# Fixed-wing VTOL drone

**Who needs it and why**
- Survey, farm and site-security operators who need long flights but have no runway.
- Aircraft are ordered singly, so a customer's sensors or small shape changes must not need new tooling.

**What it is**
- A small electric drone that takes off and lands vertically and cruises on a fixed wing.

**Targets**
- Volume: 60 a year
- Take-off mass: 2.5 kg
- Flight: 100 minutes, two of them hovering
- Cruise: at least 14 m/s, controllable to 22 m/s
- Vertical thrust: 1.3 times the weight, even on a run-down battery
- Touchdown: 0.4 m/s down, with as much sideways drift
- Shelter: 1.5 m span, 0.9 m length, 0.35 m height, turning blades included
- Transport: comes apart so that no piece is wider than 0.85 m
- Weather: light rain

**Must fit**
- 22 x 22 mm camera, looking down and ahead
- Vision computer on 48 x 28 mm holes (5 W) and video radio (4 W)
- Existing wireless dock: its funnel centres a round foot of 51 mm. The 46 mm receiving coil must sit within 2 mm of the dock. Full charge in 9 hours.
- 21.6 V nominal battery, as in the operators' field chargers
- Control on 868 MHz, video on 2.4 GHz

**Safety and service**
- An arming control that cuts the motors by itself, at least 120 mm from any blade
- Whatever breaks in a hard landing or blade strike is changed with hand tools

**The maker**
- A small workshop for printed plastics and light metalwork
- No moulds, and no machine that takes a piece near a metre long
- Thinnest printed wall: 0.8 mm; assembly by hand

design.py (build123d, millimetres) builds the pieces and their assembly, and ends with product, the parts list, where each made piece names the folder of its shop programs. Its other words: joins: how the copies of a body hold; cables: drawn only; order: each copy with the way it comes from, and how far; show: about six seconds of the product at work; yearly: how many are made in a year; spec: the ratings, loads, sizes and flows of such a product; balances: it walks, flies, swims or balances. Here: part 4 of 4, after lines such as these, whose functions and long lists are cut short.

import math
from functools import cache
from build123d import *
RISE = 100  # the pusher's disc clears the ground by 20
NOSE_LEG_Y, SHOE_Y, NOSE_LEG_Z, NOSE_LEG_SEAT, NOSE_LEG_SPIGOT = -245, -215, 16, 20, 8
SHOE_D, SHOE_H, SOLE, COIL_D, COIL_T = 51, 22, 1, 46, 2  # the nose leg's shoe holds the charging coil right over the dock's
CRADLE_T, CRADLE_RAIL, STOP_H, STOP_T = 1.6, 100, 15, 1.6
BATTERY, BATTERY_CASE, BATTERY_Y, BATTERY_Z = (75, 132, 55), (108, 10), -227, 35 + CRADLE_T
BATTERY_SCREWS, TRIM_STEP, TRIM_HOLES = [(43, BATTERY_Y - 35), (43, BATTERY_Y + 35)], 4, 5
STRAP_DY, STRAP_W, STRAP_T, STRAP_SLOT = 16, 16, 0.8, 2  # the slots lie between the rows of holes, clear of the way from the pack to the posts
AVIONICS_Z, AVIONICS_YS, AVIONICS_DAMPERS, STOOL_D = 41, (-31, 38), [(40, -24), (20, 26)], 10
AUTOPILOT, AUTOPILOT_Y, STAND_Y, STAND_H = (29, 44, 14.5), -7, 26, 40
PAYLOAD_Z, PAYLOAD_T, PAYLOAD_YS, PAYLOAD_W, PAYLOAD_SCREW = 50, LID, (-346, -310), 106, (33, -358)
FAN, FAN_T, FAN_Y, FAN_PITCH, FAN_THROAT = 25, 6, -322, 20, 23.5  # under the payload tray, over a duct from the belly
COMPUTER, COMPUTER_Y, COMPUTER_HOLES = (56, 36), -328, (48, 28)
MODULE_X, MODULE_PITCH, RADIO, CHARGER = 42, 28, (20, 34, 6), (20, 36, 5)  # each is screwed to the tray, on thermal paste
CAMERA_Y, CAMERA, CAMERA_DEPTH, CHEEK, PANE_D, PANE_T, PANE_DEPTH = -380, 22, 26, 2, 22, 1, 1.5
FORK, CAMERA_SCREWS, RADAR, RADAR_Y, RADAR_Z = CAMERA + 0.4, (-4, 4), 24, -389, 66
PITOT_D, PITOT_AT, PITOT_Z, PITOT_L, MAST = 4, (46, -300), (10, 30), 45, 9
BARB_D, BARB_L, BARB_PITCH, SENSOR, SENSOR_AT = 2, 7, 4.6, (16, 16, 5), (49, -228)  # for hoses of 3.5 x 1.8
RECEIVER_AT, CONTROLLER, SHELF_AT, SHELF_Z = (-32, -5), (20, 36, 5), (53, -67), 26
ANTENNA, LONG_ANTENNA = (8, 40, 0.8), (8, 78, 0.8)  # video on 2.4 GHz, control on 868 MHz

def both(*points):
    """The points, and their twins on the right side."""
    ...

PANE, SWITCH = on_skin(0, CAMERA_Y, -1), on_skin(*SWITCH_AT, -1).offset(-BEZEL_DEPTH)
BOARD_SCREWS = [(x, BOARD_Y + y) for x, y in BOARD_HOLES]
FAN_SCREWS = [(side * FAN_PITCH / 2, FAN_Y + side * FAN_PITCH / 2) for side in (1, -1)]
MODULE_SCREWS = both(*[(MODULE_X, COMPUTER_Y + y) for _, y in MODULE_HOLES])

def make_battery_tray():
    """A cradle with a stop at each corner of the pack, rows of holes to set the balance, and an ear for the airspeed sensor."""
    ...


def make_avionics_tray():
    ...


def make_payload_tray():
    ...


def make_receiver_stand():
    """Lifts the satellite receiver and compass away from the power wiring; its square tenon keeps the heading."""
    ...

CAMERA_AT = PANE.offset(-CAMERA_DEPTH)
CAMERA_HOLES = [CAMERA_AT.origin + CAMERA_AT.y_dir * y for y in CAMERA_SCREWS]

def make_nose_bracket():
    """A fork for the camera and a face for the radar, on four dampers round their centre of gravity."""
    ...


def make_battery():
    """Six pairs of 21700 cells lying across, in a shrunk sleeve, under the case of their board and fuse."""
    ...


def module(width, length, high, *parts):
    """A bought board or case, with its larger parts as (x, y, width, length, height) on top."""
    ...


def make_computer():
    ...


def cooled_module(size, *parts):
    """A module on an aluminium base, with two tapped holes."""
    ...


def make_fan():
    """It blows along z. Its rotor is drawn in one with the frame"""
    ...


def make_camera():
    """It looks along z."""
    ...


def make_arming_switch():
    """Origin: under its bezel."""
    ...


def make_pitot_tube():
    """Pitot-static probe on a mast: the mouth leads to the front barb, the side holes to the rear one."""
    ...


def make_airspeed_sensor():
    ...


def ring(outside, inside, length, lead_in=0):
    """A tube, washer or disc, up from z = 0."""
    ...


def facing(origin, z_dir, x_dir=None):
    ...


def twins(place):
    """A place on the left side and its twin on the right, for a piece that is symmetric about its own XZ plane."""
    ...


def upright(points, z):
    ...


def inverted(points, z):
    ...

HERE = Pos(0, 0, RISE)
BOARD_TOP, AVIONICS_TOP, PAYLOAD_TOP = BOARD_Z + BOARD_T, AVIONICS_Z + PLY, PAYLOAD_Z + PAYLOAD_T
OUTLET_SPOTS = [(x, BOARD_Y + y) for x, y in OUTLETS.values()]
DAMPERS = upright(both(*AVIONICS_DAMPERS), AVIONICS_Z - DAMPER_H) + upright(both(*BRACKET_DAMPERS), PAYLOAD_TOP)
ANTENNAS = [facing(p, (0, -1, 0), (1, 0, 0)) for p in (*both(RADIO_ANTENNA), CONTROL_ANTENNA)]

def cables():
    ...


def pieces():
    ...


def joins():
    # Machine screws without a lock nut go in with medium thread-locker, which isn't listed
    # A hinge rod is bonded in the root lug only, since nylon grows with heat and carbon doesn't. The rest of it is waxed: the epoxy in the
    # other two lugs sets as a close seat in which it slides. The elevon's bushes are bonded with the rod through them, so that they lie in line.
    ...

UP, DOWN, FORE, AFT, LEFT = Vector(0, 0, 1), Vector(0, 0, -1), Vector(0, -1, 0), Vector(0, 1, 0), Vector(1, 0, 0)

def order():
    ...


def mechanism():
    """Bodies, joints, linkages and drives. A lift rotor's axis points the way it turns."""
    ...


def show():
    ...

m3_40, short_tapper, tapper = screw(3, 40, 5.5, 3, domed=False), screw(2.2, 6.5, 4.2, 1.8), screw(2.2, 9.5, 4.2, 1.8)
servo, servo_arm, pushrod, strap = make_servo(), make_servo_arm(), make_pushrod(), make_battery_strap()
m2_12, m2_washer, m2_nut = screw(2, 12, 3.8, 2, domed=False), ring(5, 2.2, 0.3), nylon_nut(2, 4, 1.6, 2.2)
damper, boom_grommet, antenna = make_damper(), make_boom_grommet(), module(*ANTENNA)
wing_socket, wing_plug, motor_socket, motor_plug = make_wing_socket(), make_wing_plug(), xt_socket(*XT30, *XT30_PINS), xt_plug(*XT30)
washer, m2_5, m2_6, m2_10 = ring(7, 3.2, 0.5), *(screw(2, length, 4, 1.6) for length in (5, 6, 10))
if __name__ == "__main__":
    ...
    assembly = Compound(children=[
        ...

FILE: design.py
        *[HERE * place * motor_socket for place in upright(OUTLET_SPOTS, BOARD_TOP)],  # Motor socket
        *[HERE * place * motor_plug for place in upright(OUTLET_SPOTS, BOARD_TOP)],  # Motor plug
        *[HERE * place * short_tapper for place in upright(BOARD_SCREWS, BOARD_TOP) + upright(both(*BATTERY_SCREWS), BATTERY_Z)],  # Tray screw
        *[HERE * place * short_tapper for place in upright(both(PAYLOAD_SCREW), PAYLOAD_TOP)],  # Tray screw
        HERE * Pos(0, 0, AVIONICS_Z) * make_avionics_tray(),  # Avionics tray-1
        *[HERE * place * damper for place in DAMPERS],  # Damper
        HERE * Pos(0, AUTOPILOT_Y, AVIONICS_TOP) * module(*AUTOPILOT[:2], AUTOPILOT[2] - 2.5, (0, 15, 26, 8, 2.5), (0, -8, 14, 14, 2.5)),  # Autopilot-1
        HERE * Pos(*RECEIVER_AT, AVIONICS_TOP) * module(12, 20, 4, (0, 6, 3, 3, 2)),  # Control receiver-1
        HERE * SWITCH.location * make_arming_switch(),  # Arming switch-1
        HERE * Pos(0, STAND_Y, AVIONICS_TOP) * make_receiver_stand(),  # Receiver stand-1
        HERE * Pos(0, STAND_Y, AVIONICS_TOP + STAND_H) * module(25, 25, 4, (0, 0, 18, 18, 4)),  # Satellite receiver-1
        HERE * Pos(0, 0, BATTERY_Z - CRADLE_T) * make_battery_tray(),  # Battery tray-1
        HERE * Pos(0, BATTERY_Y, BATTERY_Z) * make_battery(),  # Battery-1
        *[HERE * Pos(0, BATTERY_Y + dy, BATTERY_Z) * strap for dy in (-STRAP_DY, STRAP_DY)],  # Battery strap
        HERE * Pos(0, SHOE_Y, SOLE - RISE + 0.3) * ring(COIL_D, 14, COIL_T),  # Charging coil-1
        HERE * Pos(*PITOT_AT, 0) * make_pitot_tube(),  # Pitot tube-1
        HERE * Pos(0, 0, PAYLOAD_Z) * make_payload_tray(),  # Payload tray-1
        HERE * Pos(0, COMPUTER_Y, PAYLOAD_TOP) * make_computer(),  # Computer-1
        *[HERE * Pos(0, COMPUTER_Y, PAYLOAD_Z) * place * Rot(180, 0, 0) * m2_6 for place in GridLocations(*COMPUTER_HOLES, 2, 2)],  # Computer screw
        HERE * Pos(MODULE_X, COMPUTER_Y, PAYLOAD_TOP) * cooled_module(RADIO, *((0, y, RADIO[0] - 2, 1.2, 3) for y in range(-10, 11, 4))),  # Radio-1
        HERE * Pos(-MODULE_X, COMPUTER_Y, PAYLOAD_TOP) * cooled_module(CHARGER, (0, -6, 10, 10, 4)),  # Charging board-1
        *[HERE * place * m2_5 for place in inverted(MODULE_SCREWS, PAYLOAD_Z)],  # Module screw
        HERE * Pos(0, FAN_Y, PAYLOAD_Z - FAN_T) * make_fan(),  # Fan-1
        *[HERE * place * m2_10 for place in inverted(FAN_SCREWS, PAYLOAD_Z - FAN_T)],  # Fan screw
        *[HERE * place * m2_nut for place in upright(FAN_SCREWS, PAYLOAD_TOP)],  # Fan nut
        *[HERE * place * antenna for place in ANTENNAS[:2]],  # Antenna
        HERE * ANTENNAS[2] * module(*LONG_ANTENNA),  # Control antenna-1
        HERE * Pos(*SENSOR_AT, BATTERY_Z) * make_airspeed_sensor(),  # Airspeed sensor-1
        HERE * make_nose_bracket(),  # Nose bracket-1
        HERE * CAMERA_AT.location * make_camera(),  # Camera-1
        *[HERE * place * m2_5 for hole in CAMERA_HOLES for place in twins(facing(hole + LEFT * (FORK / 2 + CHEEK), LEFT))],  # Camera screw
        HERE * facing((0, RADAR_Y, RADAR_Z), FORE, LEFT) * module(RADAR, RADAR, 2, (0, 0, 14, 14, 1.5)),  # Radar-1
    ])

product = {
    "name": "Fixed-wing VTOL drone",
    "yearly": 60,
    "pieces": pieces(),
    **mechanism(),
    "joins": joins(),
    "cables": cables(),
    "order": order(),
    "show": show(),
    "balances": True,
    "spec": {"grams": 2500, "volts": 21.6},
}
